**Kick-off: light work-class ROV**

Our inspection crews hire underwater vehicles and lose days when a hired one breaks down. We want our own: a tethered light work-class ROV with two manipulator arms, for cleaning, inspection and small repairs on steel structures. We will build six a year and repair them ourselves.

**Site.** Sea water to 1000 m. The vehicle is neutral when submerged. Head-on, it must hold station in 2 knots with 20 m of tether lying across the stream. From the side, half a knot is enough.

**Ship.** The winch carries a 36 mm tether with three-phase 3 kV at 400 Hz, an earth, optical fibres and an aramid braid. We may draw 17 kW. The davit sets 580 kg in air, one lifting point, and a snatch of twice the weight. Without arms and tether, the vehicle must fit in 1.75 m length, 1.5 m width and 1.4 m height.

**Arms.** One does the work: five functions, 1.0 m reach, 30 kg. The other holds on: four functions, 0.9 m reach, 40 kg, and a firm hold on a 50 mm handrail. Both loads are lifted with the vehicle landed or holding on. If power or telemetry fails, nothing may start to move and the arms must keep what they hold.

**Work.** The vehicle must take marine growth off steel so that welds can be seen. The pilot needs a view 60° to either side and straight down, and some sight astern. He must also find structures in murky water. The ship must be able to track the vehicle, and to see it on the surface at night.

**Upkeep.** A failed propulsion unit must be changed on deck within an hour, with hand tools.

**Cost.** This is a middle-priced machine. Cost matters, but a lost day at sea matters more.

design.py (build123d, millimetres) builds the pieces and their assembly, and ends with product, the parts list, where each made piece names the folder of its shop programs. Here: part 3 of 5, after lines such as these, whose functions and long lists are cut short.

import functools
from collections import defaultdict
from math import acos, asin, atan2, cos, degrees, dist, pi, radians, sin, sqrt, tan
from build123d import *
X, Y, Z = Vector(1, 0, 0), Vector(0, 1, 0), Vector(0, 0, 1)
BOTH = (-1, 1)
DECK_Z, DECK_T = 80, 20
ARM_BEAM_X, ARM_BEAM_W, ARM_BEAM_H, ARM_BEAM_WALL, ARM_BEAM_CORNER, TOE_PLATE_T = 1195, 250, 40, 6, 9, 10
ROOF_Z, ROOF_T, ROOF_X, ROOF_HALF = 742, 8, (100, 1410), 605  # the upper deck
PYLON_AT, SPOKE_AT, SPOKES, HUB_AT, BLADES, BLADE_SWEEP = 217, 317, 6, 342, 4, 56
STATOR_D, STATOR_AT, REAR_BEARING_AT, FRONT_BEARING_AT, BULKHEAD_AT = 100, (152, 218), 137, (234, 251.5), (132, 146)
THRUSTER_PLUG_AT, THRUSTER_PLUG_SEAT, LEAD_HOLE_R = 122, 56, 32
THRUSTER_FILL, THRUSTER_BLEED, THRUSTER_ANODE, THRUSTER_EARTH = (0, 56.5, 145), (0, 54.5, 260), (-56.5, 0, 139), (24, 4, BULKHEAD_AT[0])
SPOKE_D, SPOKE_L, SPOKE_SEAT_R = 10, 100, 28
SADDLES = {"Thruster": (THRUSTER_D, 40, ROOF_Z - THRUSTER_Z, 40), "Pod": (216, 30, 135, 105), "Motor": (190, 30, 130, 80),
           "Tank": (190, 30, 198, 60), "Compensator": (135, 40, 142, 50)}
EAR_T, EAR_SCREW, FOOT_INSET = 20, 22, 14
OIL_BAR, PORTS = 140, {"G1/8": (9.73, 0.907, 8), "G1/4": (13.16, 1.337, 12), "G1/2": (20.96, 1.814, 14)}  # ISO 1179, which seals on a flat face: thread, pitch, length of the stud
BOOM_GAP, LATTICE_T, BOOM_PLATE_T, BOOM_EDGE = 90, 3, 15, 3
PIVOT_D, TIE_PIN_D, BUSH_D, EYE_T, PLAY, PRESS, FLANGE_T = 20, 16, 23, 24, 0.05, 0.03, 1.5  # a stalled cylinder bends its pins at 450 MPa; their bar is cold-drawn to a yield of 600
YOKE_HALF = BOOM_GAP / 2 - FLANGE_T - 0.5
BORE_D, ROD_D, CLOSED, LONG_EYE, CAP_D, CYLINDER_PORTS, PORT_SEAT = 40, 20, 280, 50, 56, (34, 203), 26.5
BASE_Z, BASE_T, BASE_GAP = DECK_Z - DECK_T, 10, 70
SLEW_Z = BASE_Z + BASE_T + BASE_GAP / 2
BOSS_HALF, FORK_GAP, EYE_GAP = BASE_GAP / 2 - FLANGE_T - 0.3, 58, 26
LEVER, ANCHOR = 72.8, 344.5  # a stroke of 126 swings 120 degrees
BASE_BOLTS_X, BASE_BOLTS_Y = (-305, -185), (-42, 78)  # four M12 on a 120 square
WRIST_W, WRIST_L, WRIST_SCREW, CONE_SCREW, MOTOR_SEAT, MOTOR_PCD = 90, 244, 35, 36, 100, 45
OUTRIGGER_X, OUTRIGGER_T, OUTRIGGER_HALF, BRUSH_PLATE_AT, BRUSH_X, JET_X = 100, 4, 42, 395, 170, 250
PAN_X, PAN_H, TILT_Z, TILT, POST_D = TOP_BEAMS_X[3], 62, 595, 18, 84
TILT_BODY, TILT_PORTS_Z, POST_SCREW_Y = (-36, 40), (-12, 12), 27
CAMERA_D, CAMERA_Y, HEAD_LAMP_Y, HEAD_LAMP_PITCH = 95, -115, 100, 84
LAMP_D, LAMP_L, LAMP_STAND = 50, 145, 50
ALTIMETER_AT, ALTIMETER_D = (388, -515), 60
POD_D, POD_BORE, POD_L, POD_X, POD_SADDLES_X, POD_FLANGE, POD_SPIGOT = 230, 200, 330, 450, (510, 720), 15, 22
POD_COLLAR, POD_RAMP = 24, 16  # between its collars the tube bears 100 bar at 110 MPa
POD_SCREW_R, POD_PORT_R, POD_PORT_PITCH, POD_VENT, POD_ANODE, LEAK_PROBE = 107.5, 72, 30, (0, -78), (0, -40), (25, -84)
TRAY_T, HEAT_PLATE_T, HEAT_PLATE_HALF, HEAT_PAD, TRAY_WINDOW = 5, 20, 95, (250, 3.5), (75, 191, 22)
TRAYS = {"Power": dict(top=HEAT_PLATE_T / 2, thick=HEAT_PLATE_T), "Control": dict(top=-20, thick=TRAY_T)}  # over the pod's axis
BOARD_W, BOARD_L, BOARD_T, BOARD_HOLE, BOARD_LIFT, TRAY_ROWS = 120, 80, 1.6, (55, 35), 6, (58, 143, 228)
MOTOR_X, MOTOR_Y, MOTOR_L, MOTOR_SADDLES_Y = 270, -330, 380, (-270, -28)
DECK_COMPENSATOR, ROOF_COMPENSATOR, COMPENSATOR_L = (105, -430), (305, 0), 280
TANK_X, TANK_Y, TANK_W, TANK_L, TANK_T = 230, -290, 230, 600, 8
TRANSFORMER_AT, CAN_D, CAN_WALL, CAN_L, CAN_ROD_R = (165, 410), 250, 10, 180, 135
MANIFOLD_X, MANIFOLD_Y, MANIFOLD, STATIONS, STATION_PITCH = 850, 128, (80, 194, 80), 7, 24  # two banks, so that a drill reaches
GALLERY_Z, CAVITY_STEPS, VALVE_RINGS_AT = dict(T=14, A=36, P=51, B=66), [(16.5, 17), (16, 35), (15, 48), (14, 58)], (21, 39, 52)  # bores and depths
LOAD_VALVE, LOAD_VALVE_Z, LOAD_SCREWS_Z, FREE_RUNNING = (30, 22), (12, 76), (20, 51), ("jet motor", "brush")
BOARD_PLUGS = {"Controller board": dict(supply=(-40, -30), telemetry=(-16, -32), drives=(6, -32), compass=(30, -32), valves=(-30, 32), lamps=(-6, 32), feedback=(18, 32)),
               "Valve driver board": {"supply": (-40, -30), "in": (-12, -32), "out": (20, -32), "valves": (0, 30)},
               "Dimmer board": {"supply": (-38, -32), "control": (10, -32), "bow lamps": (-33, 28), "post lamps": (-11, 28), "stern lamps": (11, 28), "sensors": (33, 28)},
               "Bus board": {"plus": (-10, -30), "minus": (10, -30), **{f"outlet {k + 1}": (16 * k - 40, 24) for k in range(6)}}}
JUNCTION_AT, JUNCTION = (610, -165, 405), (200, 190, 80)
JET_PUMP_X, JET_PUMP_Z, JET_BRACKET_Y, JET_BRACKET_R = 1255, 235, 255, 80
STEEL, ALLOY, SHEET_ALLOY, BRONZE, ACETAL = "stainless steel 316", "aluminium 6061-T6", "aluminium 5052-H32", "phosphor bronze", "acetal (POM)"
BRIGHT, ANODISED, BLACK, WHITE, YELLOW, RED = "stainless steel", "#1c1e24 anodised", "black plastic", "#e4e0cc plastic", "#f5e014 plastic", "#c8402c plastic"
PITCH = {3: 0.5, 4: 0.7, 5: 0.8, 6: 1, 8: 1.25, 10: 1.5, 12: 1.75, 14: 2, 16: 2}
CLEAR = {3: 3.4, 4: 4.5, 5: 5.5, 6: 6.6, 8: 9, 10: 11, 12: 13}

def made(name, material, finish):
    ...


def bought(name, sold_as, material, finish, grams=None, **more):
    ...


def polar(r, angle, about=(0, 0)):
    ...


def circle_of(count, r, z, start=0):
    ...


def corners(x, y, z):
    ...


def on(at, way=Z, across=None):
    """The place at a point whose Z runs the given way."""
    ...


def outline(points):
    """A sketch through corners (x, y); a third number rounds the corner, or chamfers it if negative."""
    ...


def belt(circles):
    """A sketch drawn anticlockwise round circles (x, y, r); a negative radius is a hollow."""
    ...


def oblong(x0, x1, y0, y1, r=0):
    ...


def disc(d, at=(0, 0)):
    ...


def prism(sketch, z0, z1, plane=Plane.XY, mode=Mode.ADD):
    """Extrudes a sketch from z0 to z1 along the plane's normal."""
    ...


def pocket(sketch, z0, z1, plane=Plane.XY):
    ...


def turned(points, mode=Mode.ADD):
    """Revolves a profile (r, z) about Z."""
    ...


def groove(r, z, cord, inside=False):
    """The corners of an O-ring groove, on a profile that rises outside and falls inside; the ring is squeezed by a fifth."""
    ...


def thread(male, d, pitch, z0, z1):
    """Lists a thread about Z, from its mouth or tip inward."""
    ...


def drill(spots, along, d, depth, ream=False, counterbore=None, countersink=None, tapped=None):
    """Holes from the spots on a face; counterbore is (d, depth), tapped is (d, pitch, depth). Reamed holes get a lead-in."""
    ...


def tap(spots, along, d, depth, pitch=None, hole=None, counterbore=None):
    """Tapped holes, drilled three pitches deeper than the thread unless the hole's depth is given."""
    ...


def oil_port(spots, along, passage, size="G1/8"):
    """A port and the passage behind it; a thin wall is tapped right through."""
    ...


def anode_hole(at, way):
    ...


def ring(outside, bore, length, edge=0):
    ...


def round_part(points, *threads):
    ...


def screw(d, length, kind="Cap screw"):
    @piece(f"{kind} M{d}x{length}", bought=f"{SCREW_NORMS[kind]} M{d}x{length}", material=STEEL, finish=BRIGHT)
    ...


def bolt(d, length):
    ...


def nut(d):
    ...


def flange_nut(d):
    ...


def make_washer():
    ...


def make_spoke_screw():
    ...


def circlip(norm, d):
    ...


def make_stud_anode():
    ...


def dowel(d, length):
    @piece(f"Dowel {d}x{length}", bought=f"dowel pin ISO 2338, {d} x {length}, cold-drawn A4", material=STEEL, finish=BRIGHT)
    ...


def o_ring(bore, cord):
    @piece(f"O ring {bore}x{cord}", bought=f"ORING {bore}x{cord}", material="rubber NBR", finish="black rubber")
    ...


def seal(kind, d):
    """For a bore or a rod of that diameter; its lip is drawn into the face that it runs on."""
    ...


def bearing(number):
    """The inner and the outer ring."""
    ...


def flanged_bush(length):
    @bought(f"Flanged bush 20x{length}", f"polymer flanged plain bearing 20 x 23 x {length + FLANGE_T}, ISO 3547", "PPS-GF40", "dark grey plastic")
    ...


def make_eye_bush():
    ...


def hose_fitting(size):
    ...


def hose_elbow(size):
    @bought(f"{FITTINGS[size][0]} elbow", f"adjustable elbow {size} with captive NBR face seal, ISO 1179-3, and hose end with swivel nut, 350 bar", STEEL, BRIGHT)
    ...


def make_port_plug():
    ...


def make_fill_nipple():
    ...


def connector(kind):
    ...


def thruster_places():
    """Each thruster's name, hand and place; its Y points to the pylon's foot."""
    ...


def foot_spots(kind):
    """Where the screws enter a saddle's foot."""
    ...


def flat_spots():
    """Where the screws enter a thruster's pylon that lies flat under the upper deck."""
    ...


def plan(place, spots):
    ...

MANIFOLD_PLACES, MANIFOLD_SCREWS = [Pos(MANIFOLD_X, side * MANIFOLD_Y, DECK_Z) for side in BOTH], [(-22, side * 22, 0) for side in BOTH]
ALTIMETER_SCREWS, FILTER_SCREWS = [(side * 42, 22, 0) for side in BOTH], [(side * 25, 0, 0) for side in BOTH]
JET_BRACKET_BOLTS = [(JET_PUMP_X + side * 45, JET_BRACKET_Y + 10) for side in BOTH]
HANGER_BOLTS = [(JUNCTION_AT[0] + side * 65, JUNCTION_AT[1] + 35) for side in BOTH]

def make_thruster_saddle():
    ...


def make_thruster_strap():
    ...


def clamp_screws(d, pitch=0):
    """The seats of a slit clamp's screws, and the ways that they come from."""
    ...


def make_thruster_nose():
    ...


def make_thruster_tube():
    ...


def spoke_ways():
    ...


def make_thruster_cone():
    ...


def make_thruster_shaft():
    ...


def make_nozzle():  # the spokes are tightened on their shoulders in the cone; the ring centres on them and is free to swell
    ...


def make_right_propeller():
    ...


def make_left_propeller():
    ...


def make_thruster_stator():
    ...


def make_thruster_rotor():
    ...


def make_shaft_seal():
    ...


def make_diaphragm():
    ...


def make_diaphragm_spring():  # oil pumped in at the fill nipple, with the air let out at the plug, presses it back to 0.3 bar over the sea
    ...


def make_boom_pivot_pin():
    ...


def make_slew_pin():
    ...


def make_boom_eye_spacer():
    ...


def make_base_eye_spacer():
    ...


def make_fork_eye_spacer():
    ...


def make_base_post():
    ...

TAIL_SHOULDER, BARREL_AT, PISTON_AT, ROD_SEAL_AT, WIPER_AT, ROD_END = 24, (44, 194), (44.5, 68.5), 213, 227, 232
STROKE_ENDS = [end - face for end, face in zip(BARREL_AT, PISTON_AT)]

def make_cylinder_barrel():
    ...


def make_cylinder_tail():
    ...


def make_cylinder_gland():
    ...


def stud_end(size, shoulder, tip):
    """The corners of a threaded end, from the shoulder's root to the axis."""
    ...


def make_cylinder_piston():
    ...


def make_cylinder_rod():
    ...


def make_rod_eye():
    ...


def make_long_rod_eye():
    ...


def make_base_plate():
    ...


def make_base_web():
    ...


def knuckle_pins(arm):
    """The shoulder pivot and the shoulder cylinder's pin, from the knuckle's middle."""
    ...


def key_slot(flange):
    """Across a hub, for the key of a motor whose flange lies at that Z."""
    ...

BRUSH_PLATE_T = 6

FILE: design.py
@made("Brush plate", SHEET_ALLOY, "black paint")
def make_brush_plate():
    with BuildPart() as part:
        prism(outline([(132, -OUTRIGGER_HALF, 2), (236, -OUTRIGGER_HALF, 10), (JET_X + 20, -14, 10), (JET_X + 20, 14, 10), (236, OUTRIGGER_HALF, 10), (132, OUTRIGGER_HALF, 2)]), 0, BRUSH_PLATE_T)
        pocket([disc(32, (BRUSH_X, 0)), disc(16.5, (JET_X, 0))], 0, BRUSH_PLATE_T)
        drill([(BRUSH_X + x, y, z) for x, y, z in circle_of(3, MOTOR_PCD / 2, BRUSH_PLATE_T)], -Z, CLEAR[6], BRUSH_PLATE_T)
    return part.part


@made("Outrigger standoff", STEEL, BRIGHT)
def make_outrigger_standoff():
    return ring(16, CLEAR[8], OUTRIGGER_X - WRIST_W / 2, 0.4)


@made("Brush arbor", STEEL, BRIGHT)
def make_brush_arbor():
    with BuildPart() as part:
        turned([(8, 8, -0.5), (14, 8, -0.5), (14, 32), (9.5, 38), (9.5, 92, -0.5), *stud_end(14, 92, 108), (0, 29), (8, 29)])  # M14 takes an angle grinder's cup brush
        key_slot(0)
        tap([(0, 14, 22)], -Y, 6, 7, hole=7)
    return part.part


@bought("Cup brush", "stainless wire cup brush 100 mm, M14", STEEL, BRIGHT, 520)
def make_cup_brush():
    with BuildPart() as part:
        turned([(7, 0), (13, 0), (13, 10), (30, 12, 6), (32, 22), (40, 24, 6), (42, 44), (39, 44), (50, 76), (36, 76), (28, 40), (7, 36)])
        pocket([outline([polar(38, a), polar(54, a - 2), polar(54, a + 2)]) for a in range(0, 360, 15)], 45, 77)  # parts the tufts
        thread(False, 14, PITCH[14], 0, 18)
    return part.part


@bought("Jet nozzle", "rotary water-jet nozzle 150 bar, M16 bulkhead stem", "PA6-GF30", BLACK, 180)
def make_jet_nozzle():
    with BuildPart() as part:
        turned([(1, -24), (8, -24, -1), (8, 0), (17, 0, 2), (18, 45, 60), (13, 105, 9), (1, 105)])
        thread(True, 16, PITCH[16], -24, 0)
        oil_port([(0, 0, -24)], Z, 14)
    return part.part


# ---------------------------------------------------------------- Camera head, cameras, lamps and sensors
PAN_ACTUATOR = "hydraulic vane actuator with potentiometer, flange type, 30 N m, 180 degrees"
TILT_ACTUATOR = "hydraulic vane actuator with potentiometer, through shaft, 30 N m, 180 degrees"


@bought("Pan actuator", PAN_ACTUATOR, STEEL, BRIGHT, 1900)
def make_pan_actuator():
    with BuildPart() as part:
        turned([(8.03, -PAN_H), (POST_D / 2, -PAN_H, -1), (POST_D / 2, 0, -1), (0, 0), (0, -20), (8.03, -20)])
        tap([(side * 30, 0, 0) for side in BOTH], -Z, 8, 15)
        oil_port([(-POST_D / 2, 0, z) for z in (-30, -50)], X, 14)
    return part.part


@bought("Pan shaft", PAN_ACTUATOR, STEEL, BRIGHT, 100)
def make_pan_shaft():
    with BuildPart() as part:
        turned([(0, -PAN_H - 26), (7.98, -PAN_H - 26, -0.5), (7.98, -20.1), (0, -20.1)])
        pocket(oblong(-9, -6, -9, 9), -PAN_H - 20, -PAN_H - 8)
    return part.part


@bought("Tilt actuator", TILT_ACTUATOR, ALLOY, "anodised aluminium", 1400)
def make_tilt_actuator():
    r, (foot, top) = POST_D / 2, TILT_BODY
    with BuildPart() as part:
        turned([(0, foot), (r, foot, -3), (r, top, -0.5), (17.97, top), (17.97, top + 3, -0.5), (0, top + 3)])
        pocket(disc(16.06), -r, r, Plane.XZ)
        pocket(oblong(-r, 1 - r, -r, r), foot + 12, top - 12)
        tap([(0, side * POST_SCREW_Y, top) for side in BOTH], -Z, 8, 16)
        oil_port([(1 - r, 0, z) for z in TILT_PORTS_Z], X, 14)
    return part.part


@bought("Tilt shaft", TILT_ACTUATOR, STEEL, BRIGHT, 180)
def make_tilt_shaft():
    with BuildPart() as part:
        turned([(0, -17), (7.95, -17, -0.5), (7.95, POST_D + 17, -0.5), (0, POST_D + 17)])
        for z in (-15, POST_D + 5):
            pocket(oblong(6, 9, -9, 9), z, z + 10)
    return part.part


POST_TOP = ROOF_Z - PAN_H - 2 - TILT_Z


@made("Head post", ALLOY, "anodised aluminium")
def make_head_post():
    r, foot = POST_D / 2, TILT_BODY[1]
    with BuildPart() as part:
        turned([(0, foot + 4), (18, foot + 4), (18, foot, -0.5), (r, foot, -0.5), (r, POST_TOP, -1), (8, POST_TOP, -0.5), (8, POST_TOP - 26), (0, POST_TOP - 26)])
        drill([(0, side * POST_SCREW_Y, POST_TOP) for side in BOTH], -Z, CLEAR[8], POST_TOP - foot, counterbore=(15, 11))
        drill([(-r, 0, POST_TOP - 12)], X, 9, 18)
        tap([(18 - r, 0, POST_TOP - 12)], X, 8, 18, hole=18)
    return part.part


def lit_housing(d, length, head_d, head_l, seams=()):
    """A lamp or camera about Z, with its port at the far end and a connector in its back."""
    with BuildPart() as part:
        turned([(0, 0), (d / 2, 0, -2), (d / 2, length - head_l), (head_d / 2, length - head_l, -2), (head_d / 2, length, -1.5), (head_d / 2 - 7, length, -2),
                (head_d / 2 - 7, length - 5), (head_d / 2 - 6, length - 5), (head_d / 2 - 6, length - 12), (0, length - 12)])
        for z in seams:
            r = (head_d if z > length - head_l else d) / 2
            turned([(r + 1, z - 2), (r + 1, z + 2), (r - 1, z)], Mode.SUBTRACT)
        tap([(0, 0, 0)], Z, 16, 12, 1.5)
    return part.part


LAMP, MONO_CAMERA, ZOOM_CAMERA = "LED lamp 24 V 40 W, 4000 lm, dimmable, 1000 m", "low-light monochrome camera 24 V 3 W, 1000 m", "colour zoom camera with lasers 24 V 12 W, 1000 m"
ZOOM_L = 225


@bought("Lamp", LAMP, STEEL, BRIGHT, 700)
def make_lamp():
    return lit_housing(LAMP_D, LAMP_L, 66, 40, seams=(LAMP_L - 14,))


@bought("Lamp glass", LAMP, "glass", "#f4f6ff plastic", 30)
def make_lamp_glass():
    return round_part([(0, LAMP_L - 12), (27, LAMP_L - 12), (27, LAMP_L - 5), (0, LAMP_L - 5)])


@bought("Mono camera", MONO_CAMERA, STEEL, BRIGHT, 800)
def make_mono_camera():
    return lit_housing(LAMP_D, LAMP_L, 66, 30)


@bought("Mono camera port", MONO_CAMERA, "glass", "clear", 40)
def make_mono_camera_port():
    return round_part([(0, LAMP_L - 12), (27, LAMP_L - 12), (27, LAMP_L - 5), (0, LAMP_L - 5)])


@bought("Zoom camera", ZOOM_CAMERA, STEEL, BRIGHT, 3600)
def make_zoom_camera():
    return lit_housing(CAMERA_D, ZOOM_L, 106, 32, seams=(16, ZOOM_L - 44, ZOOM_L - 20))


@bought("Zoom camera port", ZOOM_CAMERA, "glass", "clear", 90)
def make_zoom_camera_port():
    return round_part([(0, ZOOM_L - 12), (47, ZOOM_L - 12), (47, ZOOM_L - 5), (0, ZOOM_L - 5)])


@bought("Altimeter", "echo-sounder altimeter 500 kHz with pressure depth sensor, 24 V 3 W", STEEL, BRIGHT, 1500)
def make_altimeter():
    with BuildPart() as part:
        turned([(0, 0), (ALTIMETER_D / 2, 0, -1), (ALTIMETER_D / 2, 150), (27, 150), (27, 165), (ALTIMETER_D / 2, 165), (ALTIMETER_D / 2, 180, -2), (22, 180), (22, 200, -2), (0, 200)])
        tap([(0, 0, 200)], -Z, 16, 12, 1.5)
    return part.part


# ---------------------------------------------------------------- Pods and electronics
@made("Pod tube", ALLOY, ANODISED)
def make_pod_tube():
    r, waist, seat = POD_D / 2, SADDLES["Pod"][0] / 2, POD_BORE / 2
    with BuildPart() as part:
        turned([(seat, 0, -1), (r, 0, -1), (r, POD_COLLAR), (waist, POD_COLLAR + POD_RAMP), (waist, POD_L - POD_COLLAR - POD_RAMP), (r, POD_L - POD_COLLAR),
                (r, POD_L, -1), (seat, POD_L, -1), (seat, POD_L - 26), (seat - 2, POD_L - 28), (seat - 2, 28), (seat, 26)])
        tap(circle_of(4, POD_SCREW_R, 0, 45), Z, 6, 18)
        tap(circle_of(4, POD_SCREW_R, POD_L, 45), -Z, 6, 18)
    return part.part


def cap_ports(numbers, d=16):
    return {k: (polar(POD_PORT_R, POD_PORT_PITCH * k), d) for k in numbers}


CAP_PORTS = {"Pod cap": cap_ports(range(1, 6)), "Mains cap": {**cap_ports((1, 3, 4)), **cap_ports((5,), 24)},
             "Control cap": {**cap_ports(range(7)), 7: ((-22, 24), 24), 8: ((22, 24), 24)}}
TRAY_SCREWS = [(side * 45, -45, -POD_SPIGOT) for side in BOTH]
CAP_RINGS = (-15, -6)


def pod_cap(kind):
    r = POD_BORE / 2 - 0.05
    with BuildPart() as part:
        turned([(0, -POD_SPIGOT), (r, -POD_SPIGOT, -1.5), *(corner for z in CAP_RINGS for corner in groove(r, z, 3.53)), (r, 0), (POD_D / 2 - 1, 0), (POD_D / 2 - 1, POD_FLANGE, -1), (0, POD_FLANGE)])
        drill(circle_of(4, POD_SCREW_R, POD_FLANGE, 45), -Z, CLEAR[6], POD_FLANGE)
        tap(circle_of(2, POD_SCREW_R, POD_FLANGE), -Z, 6, POD_FLANGE, hole=POD_FLANGE)  # two screws jack the cap out here
        for at, d in CAP_PORTS[kind].values():
            tap([(*at, POD_FLANGE)], -Z, d, 14, 1.5, hole=POD_FLANGE + POD_SPIGOT)
        if kind != "Mains cap":
            tap(TRAY_SCREWS, Z, 6, 14)
        if kind == "Pod cap":
            oil_port([(*POD_VENT, POD_FLANGE)], -Z, POD_FLANGE + POD_SPIGOT)
            anode_hole((*POD_ANODE, POD_FLANGE), Z)
    return part.part


@made("Pod cap", ALLOY, ANODISED)
def make_pod_cap():
    return pod_cap("Pod cap")


@made("Mains cap", ALLOY, ANODISED)
def make_mains_cap():
    return pod_cap("Mains cap")


@made("Control cap", ALLOY, ANODISED)
def make_control_cap():
    return pod_cap("Control cap")


MODULES = {"Motor drive": ("brushless servo drive 400 V 12 A with Hall inputs and RS485", (76, 50, 24), 180),
           "Main fuse": ("three-pole fuse holder with 63 A 240 V fuses", (76, 54, 26), 160),
           "Contactor": ("three-pole contactor 400 V 80 A, coil 24 V", (76, 48, 40), 480),
           "Pump fuse": ("three-pole fuse holder with 20 A 500 V fuses", (76, 48, 24), 100),
           "Rectifier": ("three-phase bridge rectifier 800 V 100 A", (76, 42, 24), 180),
           "Fuse holder": ("two-pole fuse holder with 4 A 500 V fuses", (76, 34, 24), 70),
           "Insulation monitor": ("insulation monitor for unearthed AC and DC supplies to 400 V, with RS485, 2 W", (76, 36, 26), 110),
           "Converter": ("power supply 220 V 400 Hz to 24 V 600 W", (116, 60, 26), 380),
           "Multiplexer": ("fibre multiplexer, 3 video and 4 serial channels, 24 V 6 W", (116, 70, 22), 220),
           "Compass": ("attitude and heading sensor 0.5 degrees, 24 V 1 W", (76, 34, 25), 90)}
SWITCHGEAR = {48: ("Insulation monitor", "Fuse holder"), 98: ("Pump fuse", "Contactor"), 152: ("Rectifier", "Main fuse")}  # rows under the power tray
TRAY_MODULES = {"Power": [("Motor drive", side * 42, row, 1) for row in TRAY_ROWS for side in BOTH] + [(kind, side * 42, row, -1) for row, kinds in SWITCHGEAR.items() for side, kind in zip(BOTH, kinds)],
                "Control": [("Converter", 0, 48, -1), ("Multiplexer", 0, 118, -1), ("Compass", 0, 173, -1)]}
TRAY_BOARDS = {"Power": [("Bus board", TRAY_ROWS[2], -1)],
               "Control": [(kind, row, 1) for kind, row in zip(("Valve driver board", "Valve driver board", "Controller board"), TRAY_ROWS)] + [("Dimmer board", 234, -1)]}
TRAY_HALF, TRAY_L, TRAY_LIP, TRAY_LIP_HALF, TRAY_NECK, TRAY_BEND = 85, 276, 38, 65, 14, 6
MODULE_FOOT, EARTH_STUD, TRAY_BRACKET_T = 5.5, (70, 108, 0), 15
BRACKET_SCREWS = [(side * 25, TRAY_BRACKET_T / 2, 0) for side in BOTH]


def module_screws(kind):
    return [(side * (MODULES[kind][1][0] / 2 - 5), 0, MODULE_FOOT) for side in BOTH]


@functools.cache
def module(kind):
    sold_as, (long, wide, high), grams = MODULES[kind]

    @bought(kind, sold_as, "PBT-GF30", "dark grey plastic", grams)
    def make_module():
        with BuildPart() as part:
            prism(oblong(-long / 2, long / 2, -wide / 2, wide / 2), 0, MODULE_FOOT)
            prism(oblong(10 - long / 2, long / 2 - 10, -wide / 2, wide / 2), MODULE_FOOT, high)
            pocket([disc(CLEAR[4], spot) for spot in module_screws(kind)], 0, MODULE_FOOT)
        return part.part
    return make_module


def cap_screws(pod, y):
    """Where the cap's two screws pass a tray, which has its top on Z = 0 and runs along Y from the cap."""
    return [(x, y, z - TRAYS[pod]["top"]) for x, z, _ in TRAY_SCREWS]


def tray_holes(pod):
    """A thin tray is tapped right through, a thick one from both faces."""
    thick = TRAYS[pod]["thick"]
    spots = [(4, x + dx, y, face) for kind, x, y, face in TRAY_MODULES[pod] for dx, _, _ in module_screws(kind)] + [(4, *EARTH_STUD[:2], 1)]
    spots += [(3, dx, y + dy, face) for _, y, face in TRAY_BOARDS[pod] for dx, dy, _ in corners(*BOARD_HOLE, 0)]
    for d, x, y, face in spots:
        if thick == TRAY_T:
            tap([(x, y, 0)], -Z, d, thick, hole=thick)
        else:
            tap([(x, y, -thick * (face < 0))], Z * -face, d, 8)


@made("Power tray", ALLOY, "aluminium")
def make_power_tray():  # 350 W from the drives and the rectifier pass through it and its two pads to the tube, and leave it 35 K over the sea
    x, y, wide = TRAY_WINDOW
    with BuildPart() as part:
        prism(oblong(-HEAT_PLATE_HALF, HEAT_PLATE_HALF, 0, TRAY_L, 4), -HEAT_PLATE_T, 0)
        pocket([oblong(side * x - wide / 2, side * x + wide / 2, y - wide / 2, y + wide / 2, 5.5) for side in BOTH], -HEAT_PLATE_T, 0)
        tray_holes("Power")
        drill(BRACKET_SCREWS, -Z, CLEAR[6], HEAT_PLATE_T)
    return part.part


@made("Tray bracket", ALLOY, "aluminium")
def make_tray_bracket():
    with BuildPart() as part:
        prism(oblong(-55, 55, 0, TRAY_BRACKET_T), -HEAT_PLATE_T - 45, -HEAT_PLATE_T)
        drill(cap_screws("Power", 0), Y, CLEAR[6], TRAY_BRACKET_T)
        tap([(x, y, -HEAT_PLATE_T) for x, y, _ in BRACKET_SCREWS], -Z, 6, 12)
    return part.part


@bought("Heat pad", f"self-adhesive thermal gap pad 5 W/mK with a sliding film face, {HEAT_PAD[0]} x {HEAT_PLATE_T} x {HEAT_PAD[1]}", "silicone", "grey rubber", 55)
def make_heat_pad():  # the tube squeezes it by a fifth
    with BuildPart() as part:
        prism(oblong(-HEAT_PAD[0] / 2, HEAT_PAD[0] / 2, -HEAT_PLATE_T / 2, HEAT_PLATE_T / 2), 0, HEAT_PAD[1])
    return part.part


@made("Control tray", SHEET_ALLOY, "aluminium")
def make_control_tray():
    with BuildPart() as part:
        prism(outline([(0, -TRAY_LIP), (TRAY_T, -TRAY_LIP), (TRAY_T, -TRAY_T, TRAY_BEND), (TRAY_NECK, -TRAY_T), (TRAY_NECK, 0), (0, 0, TRAY_BEND + TRAY_T)]), -TRAY_LIP_HALF, TRAY_LIP_HALF, Plane.YZ)
        prism(oblong(-TRAY_HALF, TRAY_HALF, TRAY_NECK, TRAY_L, 4), -TRAY_T, 0)
        drill(cap_screws("Control", 0), Y, CLEAR[6], TRAY_T)
        tray_holes("Control")
    return part.part


@bought("Leak probe", "self-adhesive water leak probe, 5 V", "PBT-GF30", BLACK, 3)
def make_leak_probe():
    with BuildPart() as part:
        prism(oblong(-12, 12, -5, 5), 0, 4)
    return part.part


def bare_board(pegs=()):
    with BuildPart() as part:
        prism(oblong(-BOARD_W / 2, BOARD_W / 2, -BOARD_L / 2, BOARD_L / 2), 0, BOARD_T)
        pocket([disc(3.2, spot) for spot in corners(*BOARD_HOLE, 0)] + [disc(1.8, peg) for peg in pegs], 0, BOARD_T)
    return part.part


@made("Controller board", "FR4", "green plastic")
def make_controller_board():
    return bare_board()


@made("Valve driver board", "FR4", "green plastic")
def make_valve_driver_board():
    return bare_board()


@made("Dimmer board", "FR4", "green plastic")
def make_dimmer_board():
    return bare_board()


@made("Bus board", "FR4", "green plastic")
def make_bus_board():  # each outlet has a locating peg
    return bare_board([(x - 3.5, y + 5.6) for name, (x, y) in BOARD_PLUGS["Bus board"].items() if name.startswith("outlet")])


@bought("Earth lug", "toothed ring terminal M4 for 2.5 mm2", "brass C260", "tin")
def make_earth_lug():
    with BuildPart() as part:
        prism(belt([(0, 0, 4), (7, 0, 2.5)]), 0, 0.8)
        prism(disc(4, (7, 0)), 0.8, 7)
        pocket(disc(4.3), 0, 0.8)
    return part.part


@made("Board frame", ACETAL, "white plastic")
def make_board_frame():
    x, y = BOARD_W / 2, BOARD_L / 2
    with BuildPart() as part:
        prism(oblong(-x - 2, x + 2, -y - 2, y + 2, 3), 0, BOARD_LIFT)
        pocket(oblong(4 - x, x - 4, 4 - y, y - 4, -10), 0, BOARD_LIFT)
        drill(corners(*BOARD_HOLE, BOARD_LIFT), -Z, CLEAR[3], BOARD_LIFT)
    return part.part


# ---------------------------------------------------------------- Transformer and junction box
CAN_LID_T, CAN_SPIGOT, CAN_PORT_R, CORE_H = 10, 10, 80, 140
CAN_PORTS = {"transformer in": (-70, 16), "transformer out": (-40, 24)}
CAN_OIL, CAN_BLEED, CAN_ANODE, CAN_EARTH = 180, 90, 135, -115  # angles on the lid


def on_lid(angle, z=CAN_LID_T):
    return (*polar(CAN_PORT_R, angle), z)


@made("Transformer can", ALLOY, ANODISED)
def make_transformer_can():
    r = CAN_D / 2
    return round_part([(r - 8, 0, -1), (r, 0, -0.5), (r, CAN_L, -0.5), (r - 8, CAN_L, -1), (r - 8, CAN_L - 12), (r - CAN_WALL, CAN_L - 14), (r - CAN_WALL, 14), (r - 8, 12)])


def can_end():
    r = CAN_D / 2 - 8.05
    turned([(0, -CAN_SPIGOT), (r, -CAN_SPIGOT, -1), *groove(r, -5, 3), (r, 0), (CAN_ROD_R + 9, 0), (CAN_ROD_R + 9, CAN_LID_T, -1), (0, CAN_LID_T)])
    drill(circle_of(4, CAN_ROD_R, CAN_LID_T, 45), -Z, CLEAR[8], CAN_LID_T)

@made("Transformer floor", ALLOY, ANODISED)
def make_transformer_floor():
    with BuildPart() as part:
        can_end()
        tap([(0, 0, -CAN_SPIGOT)], Z, 8, 12)
    return part.part


@made("Transformer lid", ALLOY, ANODISED)
def make_transformer_lid():
    with BuildPart() as part:
        can_end()
        for angle, d in CAN_PORTS.values():
            tap([on_lid(angle)], -Z, d, 14, 1.5, hole=CAN_LID_T + CAN_SPIGOT)
        oil_port([on_lid(CAN_OIL), on_lid(CAN_BLEED)], -Z, CAN_LID_T + CAN_SPIGOT)
        anode_hole(on_lid(CAN_ANODE), Z)
        tap([on_lid(CAN_EARTH, -CAN_SPIGOT)], Z, 4, 8)
    return part.part


@bought("Transformer", "oil-immersed three-phase transformer 3000 V to 220 V, 400 Hz, 20 kVA, with an earthed screen", "electrical steel M270-35A", "copper", 34000)
def make_transformer():  # its 500 W of loss pass through the oil and the can into the sea
    return round_part([(4.5, 0), (110, 0, 20), (110, CORE_H, 20), (4.5, CORE_H)])


JUNCTION_SCREWS = [(i * (JUNCTION[0] / 2 - 8) / 3, j * (JUNCTION[1] / 2 - 8), 0) for i in (-3, -1, 1, 3) for j in (-1, 0, 1) if j or abs(i) == 3]
LID_T = 12
JUNCTION_MOUNT, JUNCTION_PORTS = corners(70, 55, 0), [(-JUNCTION[0] / 2, y, 45) for y in (-50, 0, 50)]
JUNCTION_OIL, JUNCTION_BLEED, JUNCTION_ANODE, JUNCTION_EARTH = (50, -JUNCTION[1] / 2, 45), (50, JUNCTION[1] / 2, 45), (-50, JUNCTION[1] / 2, 45), (0, 62, 18)


@made("Junction box", ALLOY, ANODISED)
def make_junction_box():
    x, y, deep = JUNCTION[0] / 2, JUNCTION[1] / 2, JUNCTION[2]
    with BuildPart() as part:
        prism(oblong(-x, x, -y, y, 8), 0, deep)
        pocket(oblong(16 - x, x - 16, 16 - y, y - 16, 14), 18, deep)
        tap([(u, v, deep) for u, v, _ in JUNCTION_SCREWS], -Z, 6, 16)
        tap([(side * 50, 0, 18) for side in BOTH], -Z, 6, 10)
        tap(JUNCTION_MOUNT, Z, 6, 10)
        tap(JUNCTION_PORTS, X, 16, 16, 1.5, hole=16)
        oil_port([JUNCTION_OIL], Y, 16)
        oil_port([JUNCTION_BLEED], -Y, 16)
        anode_hole(JUNCTION_ANODE, Y)
        tap([JUNCTION_EARTH], -Z, 4, 8)
    return part.part


def junction_sheet(thick, window):
    x, y = JUNCTION[0] / 2, JUNCTION[1] / 2
    with BuildPart() as part:
        prism(oblong(-x, x, -y, y, 8), 0, thick)
        if window:
            pocket(oblong(16 - x, x - 16, 16 - y, y - 16, 14), 0, thick)
        drill([(u, v, thick) for u, v, _ in JUNCTION_SCREWS], -Z, CLEAR[6], thick)
    return part.part


@made("Junction gasket", "rubber NBR", "black rubber")
def make_junction_gasket():
    return junction_sheet(2, window=True)


@made("Junction lid", "acrylic", "#c8502c plastic")
def make_junction_lid():
    return junction_sheet(LID_T, window=False)


@bought("Terminal block", "terminal block 3.6 kV, three poles and earth, with fibre splice tray", "PBT-GF30", "grey plastic", 450)
def make_terminal_block():
    with BuildPart() as part:
        prism(oblong(-58, 58, -50, 50), 0, 8)
        prism(oblong(-42, 42, -50, 50), 8, 40)
        pocket([disc(CLEAR[6], (side * 50, 0)) for side in BOTH], 0, 8)
    return part.part


HANGER_T, HANGER_BEND, HANGER_HALF, HANGER_LIP, HANGER_DROP = 4, 5, 82, 55, ROOF_Z - JUNCTION_AT[2] + 75


@made("Junction hanger", SHEET_ALLOY, ANODISED)
def make_junction_hanger():  # its face lies on Z = 0 and runs along Y from the lip under the upper deck
    with BuildPart() as part:
        prism(outline([(0, -HANGER_LIP), (HANGER_T, -HANGER_LIP), (HANGER_T, -HANGER_T, HANGER_BEND), (HANGER_DROP, -HANGER_T), (HANGER_DROP, 0), (0, 0, HANGER_BEND + HANGER_T)]), -HANGER_HALF, HANGER_HALF, Plane.YZ)
        drill([(x - JUNCTION_AT[0], 0, JUNCTION_AT[1] - y) for x, y in HANGER_BOLTS], Y, CLEAR[8], HANGER_T)
        drill([(x, ROOF_Z - JUNCTION_AT[2] + y, 0) for x, y, _ in JUNCTION_MOUNT], -Z, CLEAR[6], HANGER_T)
    return part.part


# ---------------------------------------------------------------- Hydraulic supply
POWER_UNIT = "subsea hydraulic power unit: oil-filled brushless motor 220 V 6 kW with its drive, pressure-compensated pump and relief valve, 20 L/min at 140 bar"
PUMP_PORT_AT = MOTOR_L + 95


@bought("Hydraulic power unit", POWER_UNIT, ALLOY, "black paint", 36000)
def make_hydraulic_power_unit():  # the jet takes 9.5 L/min, the brush 7.5 and a cylinder 1.9
    with BuildPart() as part:
        turned([(0, 0), (95, 0, 12), (95, MOTOR_L - 20), (102, MOTOR_L - 20), (102, MOTOR_L, -2), (70, MOTOR_L), (55, MOTOR_L + 50), (0, MOTOR_L + 50)])
        prism(oblong(-42, 42, -50, 50, 14), MOTOR_L + 50, MOTOR_L + 140)
        tap([(0, 0, 0)], Z, 16, 12, 1.5)
        oil_port([(0, -60, 0)], Z, 14)
        oil_port([(42, 0, PUMP_PORT_AT)], -X, 18, "G1/4")
        oil_port([(0, -50, PUMP_PORT_AT)], Y, 20, "G1/2")
    return part.part


@bought("Compensator", "sprung oil compensator 1.5 L, 0.5 bar, with a relief valve", ACETAL, BLACK, 3600)
def make_compensator():
    with BuildPart() as part:
        turned([(0, 0), (69, 0, -2), (69, 16), (67.5, 16), (67.5, COMPENSATOR_L, -3), (0, COMPENSATOR_L)])
        oil_port([(25, 15, 0)], Z, 14)
        oil_port([(0, -67.5, 30)], Y, 14)
    return part.part


FILTER_PORTS = dict(zip(("filter inlet", "starboard filter outlet", "port filter outlet"), circle_of(3, 17, 140, 150)))


@bought("Oil filter", "pressure filter 10 micron with two outlets, 210 bar, 30 L/min", ALLOY, "#d8d8d0 paint", 1900)
def make_oil_filter():
    with BuildPart() as part:
        turned([(0, 0), (42, 0, -2), (42, 140, 12), (0, 140)])
        tap(FILTER_SCREWS, Z, 8, 18)
        oil_port(FILTER_PORTS.values(), -Z, 18, "G1/4")
    return part.part


TANK_SCREWS = [(i * (TANK_W / 2 - 9), j * (TANK_L / 2 - 30) / 3) for i in BOTH for j in (-3, -1, 1, 3)] + [(0, side * (TANK_L / 2 - 9)) for side in BOTH]
TANK_PORTS = {"tank compensator": (-110, "G1/8"), "starboard tank return": (110, "G1/4"), "tank outlet": (180, "G1/2"), "port tank return": (240, "G1/4")}
TANK_PORT_X, TANK_BLEED, TANK_ANODE = -60, (0, 200), (-60, TANK_L / 2 - 10, 0)
DOME_RIM, DOME_HIGH, DOME_T, DOME_CORNER = 20, 42, 5, 60


def tank_sheet(thick):
    prism(oblong(-TANK_W / 2, TANK_W / 2, -TANK_L / 2, TANK_L / 2, 6), 0, thick)


@made("Tank floor", ALLOY, ANODISED)
def make_tank_floor():
    with BuildPart() as part:
        tank_sheet(TANK_T)
        drill([(MOTOR_X - TANK_X + x, y - TANK_Y, TANK_T) for x, _, _ in foot_spots("Tank") for y in MOTOR_SADDLES_Y], -Z, CLEAR[8], TANK_T, countersink=17.9)
        tap([(*at, TANK_T) for at in TANK_SCREWS], -Z, 5, TANK_T, hole=TANK_T)
        for y, size in TANK_PORTS.values():
            oil_port([(TANK_PORT_X, y, 0)], Z, TANK_T, size)
        tap([TANK_ANODE], Z, 6, TANK_T, hole=TANK_T)
    return part.part


@made("Tank pad", "rubber NBR", "black rubber")
def make_tank_pad():  # seals round the screws that pass through the tank's floor
    _, thick, _, foot = SADDLES["Tank"]
    with BuildPart() as part:
        prism(oblong(-foot, foot, -thick / 2, thick / 2, 3), 0, 2)
        drill([(x, 0, 2) for x, _, _ in foot_spots("Tank")], -Z, CLEAR[8], 2)
    return part.part


def tank_dome(inset):
    x, y = TANK_W / 2 - DOME_RIM - inset, TANK_L / 2 - DOME_RIM - inset
    with BuildPart(mode=Mode.PRIVATE) as dome:
        extrude(oblong(-x, x, -y, y, DOME_CORNER - inset), amount=DOME_HIGH - inset, taper=25)
        fillet(dome.edges().group_by(Axis.Z)[-1], 30 - inset)
    return dome.part


@made("Tank cover", ALLOY, "#c8583f paint")
def make_tank_cover():  # the deck's compensator holds the full tank 0.5 bar over the sea; the air is let out at its top
    with BuildPart() as part:
        tank_sheet(DOME_T)
        add(tank_dome(0))
        fillet(part.faces().filter_by(Plane.XY).filter_by_position(Axis.Z, DOME_T - 0.1, DOME_T + 0.1)[0].inner_wires()[0].edges(), 10.5)
        add(tank_dome(DOME_T), mode=Mode.SUBTRACT)
        drill([(*at, 0) for at in TANK_SCREWS], Z, CLEAR[5], DOME_T)
        oil_port([(*TANK_BLEED, DOME_HIGH)], -Z, DOME_T)
    return part.part


STATIONS_Y = [(k - (STATIONS - 1) / 2) * STATION_PITCH for k in range(STATIONS)]
COVER_SCREWS, COVER_H = [(side * 32, y) for side in BOTH for y in (-84, -36, 36, 84)], 52
COVER_PORTS = [(MANIFOLD[0] / 2, side * 60, 25) for side in BOTH]


@made("Manifold", ALLOY, ANODISED)
def make_manifold():
    x, y, high = MANIFOLD[0] / 2, MANIFOLD[1] / 2, MANIFOLD[2]
    with BuildPart() as part:
        prism(oblong(-x, x, -y, y), 0, high)
        tops = [(0, at, high) for at in STATIONS_Y]
        tap(tops, -Z, 18, 12.5, 1.5, hole=CAVITY_STEPS[0][1])
        for (wide, step), (d, deep) in zip(CAVITY_STEPS, CAVITY_STEPS[1:]):
            drill([(0, at, high - step) for at in STATIONS_Y], -Z, d, deep - step, ream=True, countersink=wide)
        for d, deep in CAVITY_STEPS[1:-1]:
            pocket([disc(d - 0.5, top) for top in tops], high - deep - 1.5, high - deep + 1)  # room under the reamer
        drill([(0, at, high - CAVITY_STEPS[-1][1]) for at in STATIONS_Y], -Z, CAVITY_STEPS[-1][0] - 0.5, high - CAVITY_STEPS[-1][1] - GALLERY_Z["T"] + 3)
        for port in "AB":
            oil_port([(x, at, GALLERY_Z[port]) for at in STATIONS_Y], -X, 12)
            drill([(x - 12, at, GALLERY_Z[port]) for at in STATIONS_Y], -X, 5, x - 16)
        for side in BOTH:
            oil_port([(0, side * y, GALLERY_Z[gallery]) for gallery in "PT"], Y * -side, 16, "G1/4")
            drill([(0, side * (y - 16), GALLERY_Z[gallery]) for gallery in "PT"], Y * -side, 9, y - 16)
        tap([(x, at, z) for at in STATIONS_Y for z in LOAD_SCREWS_Z], -X, 6, 12)
        tap([(*at, high) for at in COVER_SCREWS], -Z, 6, 14)
        tap(MANIFOLD_SCREWS, Z, 8, 20)
        anode_hole((-x, 0, high / 2), -X)
    return part.part


@bought("Valve", "solenoid cartridge valve 4/3 with flow setting, P shut and A and B to T in the centre, 24 V 8 W, 210 bar, M18 x 1.5", "steel C45", "steel", 170)
def make_valve():  # three sealed lands part B, P and A, which pass round its necks, from each other and from T at its nose
    lands = [corner for (d, _), deep in zip(CAVITY_STEPS[:0:-1], VALVE_RINGS_AT[::-1])
             for r in [(d - PLAY) / 2] for corner in ((4, -deep - 2.6), (r, -deep - 2.6), *groove(r, -deep, 1.5), (r, 2.6 - deep), (4, 2.6 - deep))]
    return round_part([(0, lands[0][1]), *lands[1:], (4, -10), (9, -10, -0.8), (9, 0), (11, 0), (11, 38, -1), (0, 38)], (True, 18, 1.5, -10, 0))


@bought("Load valve", "double overcentre valve, flange type with captive face seals: holds the load, relieves at 180 bar, 12 L/min", ALLOY, ANODISED, 170)
def make_load_valve():
    deep, wide = LOAD_VALVE
    with BuildPart() as part:
        prism(oblong(0, deep, -wide / 2, wide / 2), *LOAD_VALVE_Z)
        pocket([disc(CLEAR[6], (0, z)) for z in LOAD_SCREWS_Z] + [disc(5, (0, GALLERY_Z[port])) for port in "AB"], 0, deep, Plane.YZ)
        oil_port([(deep, 0, GALLERY_Z[port]) for port in "AB"], -X, 12)
    return part.part


def cover_walls(high, room):
    x, y = MANIFOLD[0] / 2, MANIFOLD[1] / 2
    prism(oblong(-x, x, -y, y, 4), 0, high)
    pocket(oblong(-24, 24, 14 - y, y - 14, 11), 0, room)
    drill([(*at, high) for at in COVER_SCREWS], -Z, CLEAR[6], high)


@made("Valve cover", ACETAL, BLACK)
def make_valve_cover():
    with BuildPart() as part:
        cover_walls(COVER_H, COVER_H - 7)
        tap(COVER_PORTS[:1], -X, 24, 16, 1.5, hole=16)
        oil_port(COVER_PORTS[1:], -X, 16)
        oil_port([(0, 0, COVER_H)], -Z, 7)  # lets the air out
    return part.part


@made("Cover gasket", "rubber NBR", "black rubber")
def make_cover_gasket():
    with BuildPart() as part:
        cover_walls(2, 2)
    return part.part


# ---------------------------------------------------------------- Water-jet pump: Z runs to port from the bracket's near face
JET_BRACKET_T, JET_SCREW_R, JET_CLIP_SCREWS = 20, 62, [(-65, -70, 0), (-65, -110, 0), (-35, -90, 0), (-35, -120, 0)]


@made("Jet pump bracket", ACETAL, "#d6d6cc plastic")
def make_jet_pump_bracket():
    drop = JET_PUMP_Z - DECK_Z
    with BuildPart() as part:
        prism(belt([(-JET_BRACKET_R, -drop, 0), (JET_BRACKET_R, -drop, 0), (0, 0, JET_BRACKET_R + 4)]), 0, JET_BRACKET_T)
        pocket(disc(80.5), 0, JET_BRACKET_T)
        drill(circle_of(4, JET_SCREW_R, JET_BRACKET_T), -Z, CLEAR[8], JET_BRACKET_T)
        tap([(x - JET_PUMP_X, -drop, JET_BRACKET_T / 2) for x, _ in JET_BRACKET_BOLTS], Y, 8, 24)
        tap(JET_CLIP_SCREWS, Z, 6, 14)
    return part.part


@bought("Jet motor", "hydraulic gear motor 6 cc with bell housing and coupling", ALLOY, "black paint", 4500)
def make_jet_motor():
    with BuildPart() as part:
        prism(oblong(-48, 48, -48, 48, 16), -275, -95)
        pocket([disc(10, (side * 51, y)) for side in BOTH for y in (6, 22)], -250, -120)  # flutes
        for z in (-256, -116):  # the seams of its end covers
            pocket(oblong(-50, 50, -50, 50) - oblong(-46.5, 46.5, -46.5, 46.5, 14.5), z, z + 2)
        turned([(0, -95), (54, -95, -3), (54, -70, -2), (50, -70), (50, -12), (75, -12, -2), (75, 0), (40, 0), (40, JET_BRACKET_T - 1, -1), (0, JET_BRACKET_T - 1)])
        drill(circle_of(4, JET_SCREW_R, -12), Z, CLEAR[8], 12)
        oil_port([(0, 48, -190)], -Y, 14)
        oil_port([(-48, -15, -230)], X, 14)
    return part.part


@bought("Jet pump", "axial-piston seawater pump 150 bar, 6 L/min", STEEL, BRIGHT, 4400)
def make_jet_pump():
    with BuildPart() as part:
        turned([(0, 0), (78, 0, -2), (78, 25, -2), (70, 25), (70, 60, -4), (21, 60), (21, 78, -1), (15, 78), (15, 40), (0, 40)])
        thread(True, 42, 2, 78, 60)
        tap(circle_of(4, JET_SCREW_R, 0), Z, 8, 16)
        oil_port([(0, 70, 42)], -Y, 14)
    return part.part


@bought("Strainer", "perforated suction strainer 160 x 150, M42 x 2", "PP", BLACK, 450)
def make_strainer():
    with BuildPart() as part:
        turned([(21, 0), (80, 0, 4), (80, 150, 12), (0, 150), (0, 147), (77, 147, 9), (77, 18), (21, 18)])
        thread(False, 42, 2, 0, 18)
        for z in range(26, 130, 22):
            pocket([outline([polar(70, a - 2), polar(85, a - 2), polar(85, a + 2), polar(70, a + 2)]) for a in range(6, 366, 12)], z, z + 14)
    return part.part


# ---------------------------------------------------------------- Putting it together
COPIES, BODIES = defaultdict(list), defaultdict(list)
ORDER, JOINS, JOINTS, STOPS, LOOPS, DRIVES, TOOLS, ENDS, LINKS = [], [], [], [], [], [], [], {}, {}
HERE, FLIP = Location(), Rot(180, 0, 0)
THRUSTER_PORTS = ("front 5", "front 1", "front 4", "front 2", "rear 3", "rear 4")  # of the power pod, drive by drive
PLUG_KINDS = {name: f"{kind} connector" for kind, names in {
    "High voltage": ["junction tether", "junction power", "transformer in"], "Mains": ["transformer out", "Power pod rear 5"], "Pump": ["Power pod rear 1", "pump motor"],
    "Link": ["Power pod front 3", "Control pod front 3"], "Fibre": ["junction fibre", "Control pod rear 1"], "Angled": ["zoom camera"], "Valve": ["Control pod front 7", "Control pod front 8", "starboard pack", "port pack"],
    "Thruster": [f"Power pod {port}" for port in THRUSTER_PORTS] + [f"{name} thruster" for name, _, _ in thruster_places()]}.items() for name in names}


class Bench:
    """Places copies in a frame of its own, on one body, and notes the order in which they go on."""

    def __init__(self, frame=HERE, body="frame", steps=ORDER):
        self.frame, self.body, self.steps = frame, body, steps

    def at(self, place=HERE, body=None):
        return Bench(self.frame * place, body or self.body, self.steps)

    def aside(self, place=HERE, body=None):
        """A bench for a group that is built first and fitted whole."""
        return Bench(self.frame * place, body or self.body, [])

    def point(self, at=(0, 0, 0)):
        return [round(v, 4) for v in (self.frame * Pos(at)).position]

    def way(self, along):
        return [round(v, 6) for v in (self.frame * Pos(along)).position - self.frame.position]

    def copy(self, make, place=HERE):
        COPIES[make.title].append(self.frame * place)
        BODIES[self.body].append(f"{make.title}-{len(COPIES[make.title])}")
        return BODIES[self.body][-1]

    def step(self, names, way, travel):
        self.steps.append({"put": names, "from": self.way(way), "travel": travel} if self.steps else {"put": names})
        return names

    def put(self, make, place=HERE, way=Z, travel=60, **joins):
        """One copy, which comes from a way given in its own axes; press=..., glue=... and the like name what it is joined to."""
        name, = self.at(place).step([self.copy(make, place)], way, travel)
        JOINS.extend([name, other, kind] for kind, other in joins.items())
        return name

    def several(self, make, spots, way=Z, travel=60):
        """Copies that stand on the spots with their Z along the way that they come from."""
        return self.step([self.copy(make, on(spot, way)) for spot in spots], way, travel)

    def fit(self, group, name, way, travel, lowered=0):
        """Fits a group; lowered is the height that it comes down from, before its last move."""
        moves = {"path": [self.way(way * travel), [0, 0, lowered]]} if lowered else {"from": self.way(way), "travel": travel}
        self.steps += [{"group": name, "steps": group.steps}, {"put": [f"@{name}"], **moves}]

    def joint(self, name, parent, axis, limits=None, kind="hinge", **more):
        """This bench's body moves on the parent."""
        LINKS[self.body] = self
        JOINTS.append({"name": name, "type": kind, "on": parent, "moves": self.body, "at": self.point(), "axis": self.way(axis), **({"range": limits} if limits else {}), **more})

    def loop(self, other, at, axis):
        LOOPS.append({"between": [self.body, other], "at": self.point(at), "axis": self.way(axis)})

    def end(self, name, at, way):
        """Where a cable or hose leaves, and which way."""
        ENDS[name] = (self.body, self.point(at), self.way(way))

    def fitting(self, name, at, way, size="G1/8"):
        self.end(name, Vector(at) + way * 20, way)
        return self.put(hose_fitting(size), on(at, way), travel=PORTS[size][2] + 4)

    def elbow(self, name, at, way, onward, size="G1/8"):
        self.end(name, Vector(at) + way * 11 + onward * 20, onward)
        return self.put(hose_elbow(size), on(at, way, onward), travel=PORTS[size][2] + 4)

    def screw_in(self, make, at, way):
        """A plug, nipple or anode."""
        return self.put(make, on(at, way), travel=14)

    def connector(self, name, at, way, onward=None):
        """An angled plug sends its cable onward."""
        self.end(name, Vector(at) + (way * 30 if onward is None else way * 15 + onward * 26), way if onward is None else onward)
        self.end(f"{name} inside", Vector(at) - way * 10, -way)
        return self.put(connector(PLUG_KINDS.get(name, "Connector")), on(at, way, onward), travel=14)

    def earth(self, name, place, travel=10):
        """A lug under a screw of its own."""
        stud = self.at(place)
        stud.put(make_earth_lug, travel=travel)
        stud.put(screw(4, 6), Pos(0, 0, 0.8), travel=travel)
        stud.end(f"{name} earth", (7, 0, 7), Z)


def drive(joint, by, rated, peak, speed, brake=False):
    """A cylinder's brake is its overcentre valve, which shuts tight without power; motors and vanes leak, and have none."""
    DRIVES.append({"joint": joint, "by": list(by), "rated": round(rated), "peak": round(peak), "speed": speed, "brake": brake})


def oil_forces(bore, rod):
    """A cylinder's pull and push."""
    return [OIL_BAR / 10 * pi / 4 * area for area in (bore ** 2 - rod ** 2, bore ** 2)]


def less(limits, pose):
    return [round(limit - pose, 2) for limit in limits]


def put_bearing(housing, shaft, number, z, way, travel, on_shaft):
    inner, outer = bearing(number)
    rings = housing.step([shaft.copy(inner, Pos(0, 0, z)), housing.copy(outer, Pos(0, 0, z))], way, travel)
    JOINS.append([rings[0], on_shaft, "press"])


def put_strap(bench, kind, make, held):
    """Closes a saddle on what lies in it."""
    bench.put(make, Rot(0, 0, 180), Y, clamp=held)
    bench.several(screw(8, 40), [(side * (SADDLES[kind][0] / 2 + EAR_SCREW), -EAR_T - 1, 0) for side in BOTH], -Y, 45)


def put_clamped(bench, name, clamp, housing, glass, back, x=0):
    """A lamp or camera slid into its clamp, with its connector."""
    place = Pos(x, 0, -back)
    unit = bench.step([bench.copy(housing, place), bench.copy(glass, place)], Z, back + 20)
    JOINS.append([clamp, unit[0], "clamp"])
    bench.at(place).connector(name, (0, 0, 0), -Z, X if name == "zoom camera" else None)
    return unit[0]


def put_clamp_screws(bench, d, pitch=0):
    for seat, way in clamp_screws(d, pitch):
        bench.put(screw(6, 35), on(seat, way), travel=36)


def thruster(roof, name, hand, place):
    unit = roof.aside(place)
    tube = unit.put(make_thruster_tube)
    stator = unit.put(make_thruster_stator, Pos(0, 0, STATOR_AT[0]), travel=110, glue=tube)
    unit.connector(f"{name} thruster", (0, THRUSTER_PLUG_SEAT, THRUSTER_PLUG_AT), Y)
    unit.earth(f"{name} thruster", on(THRUSTER_EARTH, -Z, Y), 50)
    unit.screw_in(make_fill_nipple, THRUSTER_FILL, Y)
    unit.screw_in(make_stud_anode, THRUSTER_ANODE, -X)

    still = unit.aside()  # the front bearing takes the thrust both ways, and the rear one floats
    spinning = still.at(body=f"{name} propeller")
    shaft = spinning.put(make_thruster_shaft)
    put_bearing(still, spinning, 3203, FRONT_BEARING_AT[0], Z, 180, shaft)
    spinning.put(circlip("DIN 471", 17), Pos(0, 0, FRONT_BEARING_AT[1]), travel=160)
    output = still.aside()
    cone = output.put(make_thruster_cone)
    output.put(make_shaft_seal, Pos(0, 0, 267), -Z, 70, press=cone)
    output.put(o_ring(102.7, 2), Pos(0, 0, 246), -Z, 30)
    output.screw_in(make_port_plug, THRUSTER_BLEED, Y)
    still.fit(output, f"{name} cone", Z, 190)
    still.put(circlip("DIN 472", 40), on((0, 0, FRONT_BEARING_AT[0]), -Z), travel=105)
    rotor = spinning.put(make_thruster_rotor, Pos(0, 0, STATOR_AT[0] + 5), -Z, 90, glue=shaft)
    put_bearing(still, spinning, 6002, REAR_BEARING_AT, -Z, 20, shaft)
    unit.fit(still, f"{name} rotor", Z, 130)

    nose = unit.aside()
    nose.put(make_thruster_nose)
    nose.put(screw(6, 12, "Button screw"), on((0, -9, 0), -Z), travel=15)
    nose.put(make_diaphragm_spring, Pos(0, 0, 14), travel=110)
    nose.put(make_diaphragm)
    unit.fit(nose, f"{name} nose", -Z, 40)

    spinning = unit.at(body=spinning.body)
    spinning.put(dowel(5, 30), on((-15, 0, HUB_AT + 4), X), travel=30, press=shaft)
    spinning.put(make_right_propeller if hand > 0 else make_left_propeller, travel=70)
    spinning.put(flange_nut(10), Pos(0, 0, 386), travel=25)
    unit.put(make_nozzle, travel=120)
    for way in spoke_ways():
        unit.put(make_spoke_screw, on(way * (SPOKE_SEAT_R + SPOKE_L) + Z * SPOKE_AT, way), travel=125)

    pylon, upright = roof.at(place * Pos(0, 0, PYLON_AT)), "upright" in name
    pylon.put(make_thruster_saddle, way=-Z if upright else -Y)
    roof.several(screw(8, 25), [(*at, ROOF_Z + ROOF_T) for at in plan(pylon.frame, flat_spots() if upright else foot_spots("Thruster"))], travel=30)
    pylon.fit(unit, f"{name} thruster", -Y, 45, lowered=320 * upright)
    put_strap(pylon, "Thruster", make_thruster_strap, tube)
    spinning.joint(spinning.body, "frame", Z)
    drive(spinning.body, (stator, rotor), 10, 20, 9000)


def swing(link, axis, tail, head, length):
    """How far a link turns about its axis while the cylinder between two pins goes to that length."""
    fixed, lever = (Vector(pin) - link.frame.position for pin in (tail, head))
    opened = degrees(acos((fixed.length ** 2 + lever.length ** 2 - length ** 2) / (2 * fixed.length * lever.length))) - fixed.get_angle(lever)
    return round(opened if fixed.cross(lever).dot(Vector(link.way(axis))) > 0 else -opened, 2)


def cylinder(bench, name, parent, link, axis, tail, head, ports, long_eye=False, gland_turn=0):
    """The cylinder that swings a link about its axis: built aside between two pins, with its tail port toward the given side."""
    along = (Vector(head) - Vector(tail)).normalized()
    closed = CLOSED + LONG_EYE * long_eye
    out = dist(tail, head) - closed
    unit = bench.aside(on(tail, along, ports - along * ports.dot(along)), f"{name} barrel")
    cap = unit.put(make_cylinder_tail)
    unit.put(make_eye_bush, on((0, -EYE_T / 2, 0), Y), travel=30, press=cap)
    unit.fitting(f"{name} A", (PORT_SEAT, 0, CYLINDER_PORTS[0]), X)

    tube = unit.aside()
    barrel = tube.put(make_cylinder_barrel)
    for side, z in zip(BOTH, BARREL_AT):
        tube.put(o_ring(46.7, 2), Pos(0, 0, z - side * 19), Z * side, 30)
    unit.fit(tube, f"{name} barrel", Z, 40)

    moving = unit.aside(Pos(0, 0, out), f"{name} rod")
    rod = moving.put(make_cylinder_rod)
    plunger = moving.put(make_cylinder_piston, way=-Z, travel=30, glue=rod)  # retaining compound locks and seals the thread
    packing = moving.put(seal("Piston seal", BORE_D), Pos(0, 0, sum(PISTON_AT) / 2), -Z, 20)
    unit.fit(moving, f"{name} piston", Z, 160)

    gland = unit.aside(Rot(0, 0, gland_turn))
    front = gland.put(make_cylinder_gland)
    gland.put(seal("Rod seal", ROD_D), Pos(0, 0, ROD_SEAL_AT), -Z)
    gland.put(seal("Wiper", ROD_D), Pos(0, 0, WIPER_AT), travel=20)
    gland.fitting(f"{name} B", (PORT_SEAT, 0, CYLINDER_PORTS[1]), X)
    unit.fit(gland, f"{name} gland", Z, 220)

    moving = unit.at(Pos(0, 0, out), moving.body)
    eye = moving.put(make_long_rod_eye if long_eye else make_rod_eye, travel=30, glue=rod)
    moving.put(make_eye_bush, on((0, -EYE_T / 2, closed), Y), travel=30, press=eye)
    unit.joint(unit.body, parent, Y)
    moving.joint(f"{name} cylinder", unit.body, Z, less(STROKE_ENDS, out), "slide")
    moving.loop(link.body, (0, 0, closed), Y)
    ends = [swing(link, axis, bench.point(tail), bench.point(head), closed + stroke) for stroke in STROKE_ENDS]
    link.joint(name, parent, axis, sorted(ends))
    STOPS.extend({"joint": name, "at": angle, "between": [plunger, end]} for angle, end in zip(ends, (cap, front)))
    drive(f"{name} cylinder", (barrel, plunger), *oil_forces(BORE_D, ROD_D), 25, brake=True)  # at mid-stroke 15 to 20 degrees a second, and 960 N m or more
    return unit


def put_nuts(bench, spots, half, size=12):
    """Lock nuts on both ends of pins that lie along Y."""
    for side in BOTH:
        bench.several((nut if size == 8 else flange_nut)(size), [(x, side * half, z) for x, z in spots], Y * side, 22)


def put_eye_spacers(bench, make, at, gap):
    for side in BOTH:
        bench.put(make, on((at[0], side * gap / 2, at[1]), Y * -side), -Z, 80)


def put_boom_side(boom, side, layers, screws=()):
    """The inner lattice, the plate and the outer lattice, which covers the screws' heads."""
    inner = BOOM_GAP / 2
    for make, thick in zip(layers, (LATTICE_T, BOOM_PLATE_T, LATTICE_T)):
        boom.put(make, on((0, side * inner + thick * (side > 0), 0), -Y, X), Z * -side)
        inner += thick
        if screws and thick == BOOM_PLATE_T:
            boom.several(screw(8, 25), [(x, side * (inner - 8.5), z) for x, z in screws], Y * side, 40)


def arm_base(vehicle, arm, make_knuckle, rod_pin, **shoulder_cylinder):
    """The base, the knuckle and their two cylinders; gives the bench of the boom, with its first two pins in."""
    name, (shoulder, anchor) = arm["name"], knuckle_pins(arm)
    base = vehicle.at(Pos(*arm["at"], SLEW_Z))
    (near, far), top = BASE_BOLTS_Y, BASE_GAP / 2
    base.put(make_base_plate, Pos(0, 0, -top - BASE_T))
    base.put(make_base_web, Pos(0, near, 0))
    base.several(make_base_post, [(x, far, -top) for x in BASE_BOLTS_X])

    knuckle_bench = base.aside(Rot(0, 0, arm["slew"]), f"{name} knuckle")
    body = knuckle_bench.put(make_knuckle)
    for side in BOTH:
        knuckle_bench.put(flanged_bush(20), on((0, 0, side * BOSS_HALF), Z * side), travel=25, press=body)
        knuckle_bench.put(flanged_bush(10), on((shoulder[0], side * YOKE_HALF, shoulder[1]), Y * side), travel=15, press=body)
    lever, tail = (*polar(LEVER, arm["lever"]), 0), (*polar(ANCHOR, 180 - arm["slew"]), 0)
    slewing = cylinder(knuckle_bench, f"{name} slew", "frame", knuckle_bench, Z, tail, lever, Y)
    knuckle_bench.fit(slewing, f"{name} slew cylinder", (Vector(tail) - Vector(lever)).normalized(), 90)
    knuckle_bench.put(dowel(PIVOT_D, 65), Pos(*lever[:2], -32.5), -Z, 70, press=body)
    boom_place = Location((shoulder[0], 0, shoulder[1]), (0, -arm["pitch"], 0))
    head = tuple((boom_place * Pos(rod_pin[0], 0, rod_pin[1])).position)
    boom = base.at(Rot(0, 0, arm["slew"]) * boom_place, f"{name} boom")
    lifting = cylinder(knuckle_bench, f"{name} shoulder", knuckle_bench.body, boom, -Y, (anchor[0], 0, anchor[1]), head, **shoulder_cylinder)
    knuckle_bench.fit(lifting, f"{name} shoulder cylinder", X, 90)
    for side in BOTH:
        knuckle_bench.put(make_fork_eye_spacer, on((anchor[0], side * FORK_GAP / 2, anchor[1]), Y * -side, -Z), X, 70)
    knuckle_bench.put(dowel(PIVOT_D, 85), on((anchor[0], -42.5, anchor[1]), Y), -Z, 90, press=body)
    base.fit(knuckle_bench, f"{name} knuckle", Vector(polar(1, 45)), 5)

    for side in BOTH:
        base.put(make_base_eye_spacer, on((-ANCHOR, 0, side * top), Z * -side, -X), X, 40)
    base.put(make_base_plate, Pos(0, 0, top), -X, 60)
    base.put(make_slew_pin, way=-Z, travel=130)
    base.put(make_slew_pin, Pos(-ANCHOR, 0, 0), travel=130)
    put_nuts(base.at(Rot(90, 0, 0)), [(0, 0), (-ANCHOR, 0)], top + BASE_T)
    bolts = [(x, y) for x in BASE_BOLTS_X for y in BASE_BOLTS_Y]
    base.several(make_washer, [(*at, top + BASE_T) for at in bolts])
    base.several(bolt(12, 150), [(*at, top + BASE_T + 2.5) for at in bolts], travel=155)
    base.several(nut(12), [(*at, -top - BASE_T - ARM_BEAM_H) for at in bolts], -Z, 20)

    boom.put(make_boom_pivot_pin, on((0, 0, 0), Y), travel=140)
    boom.put(make_boom_pivot_pin, on((rod_pin[0], 0, rod_pin[1]), Y), travel=110)
    put_eye_spacers(boom, make_boom_eye_spacer, rod_pin, BOOM_GAP)
    return boom
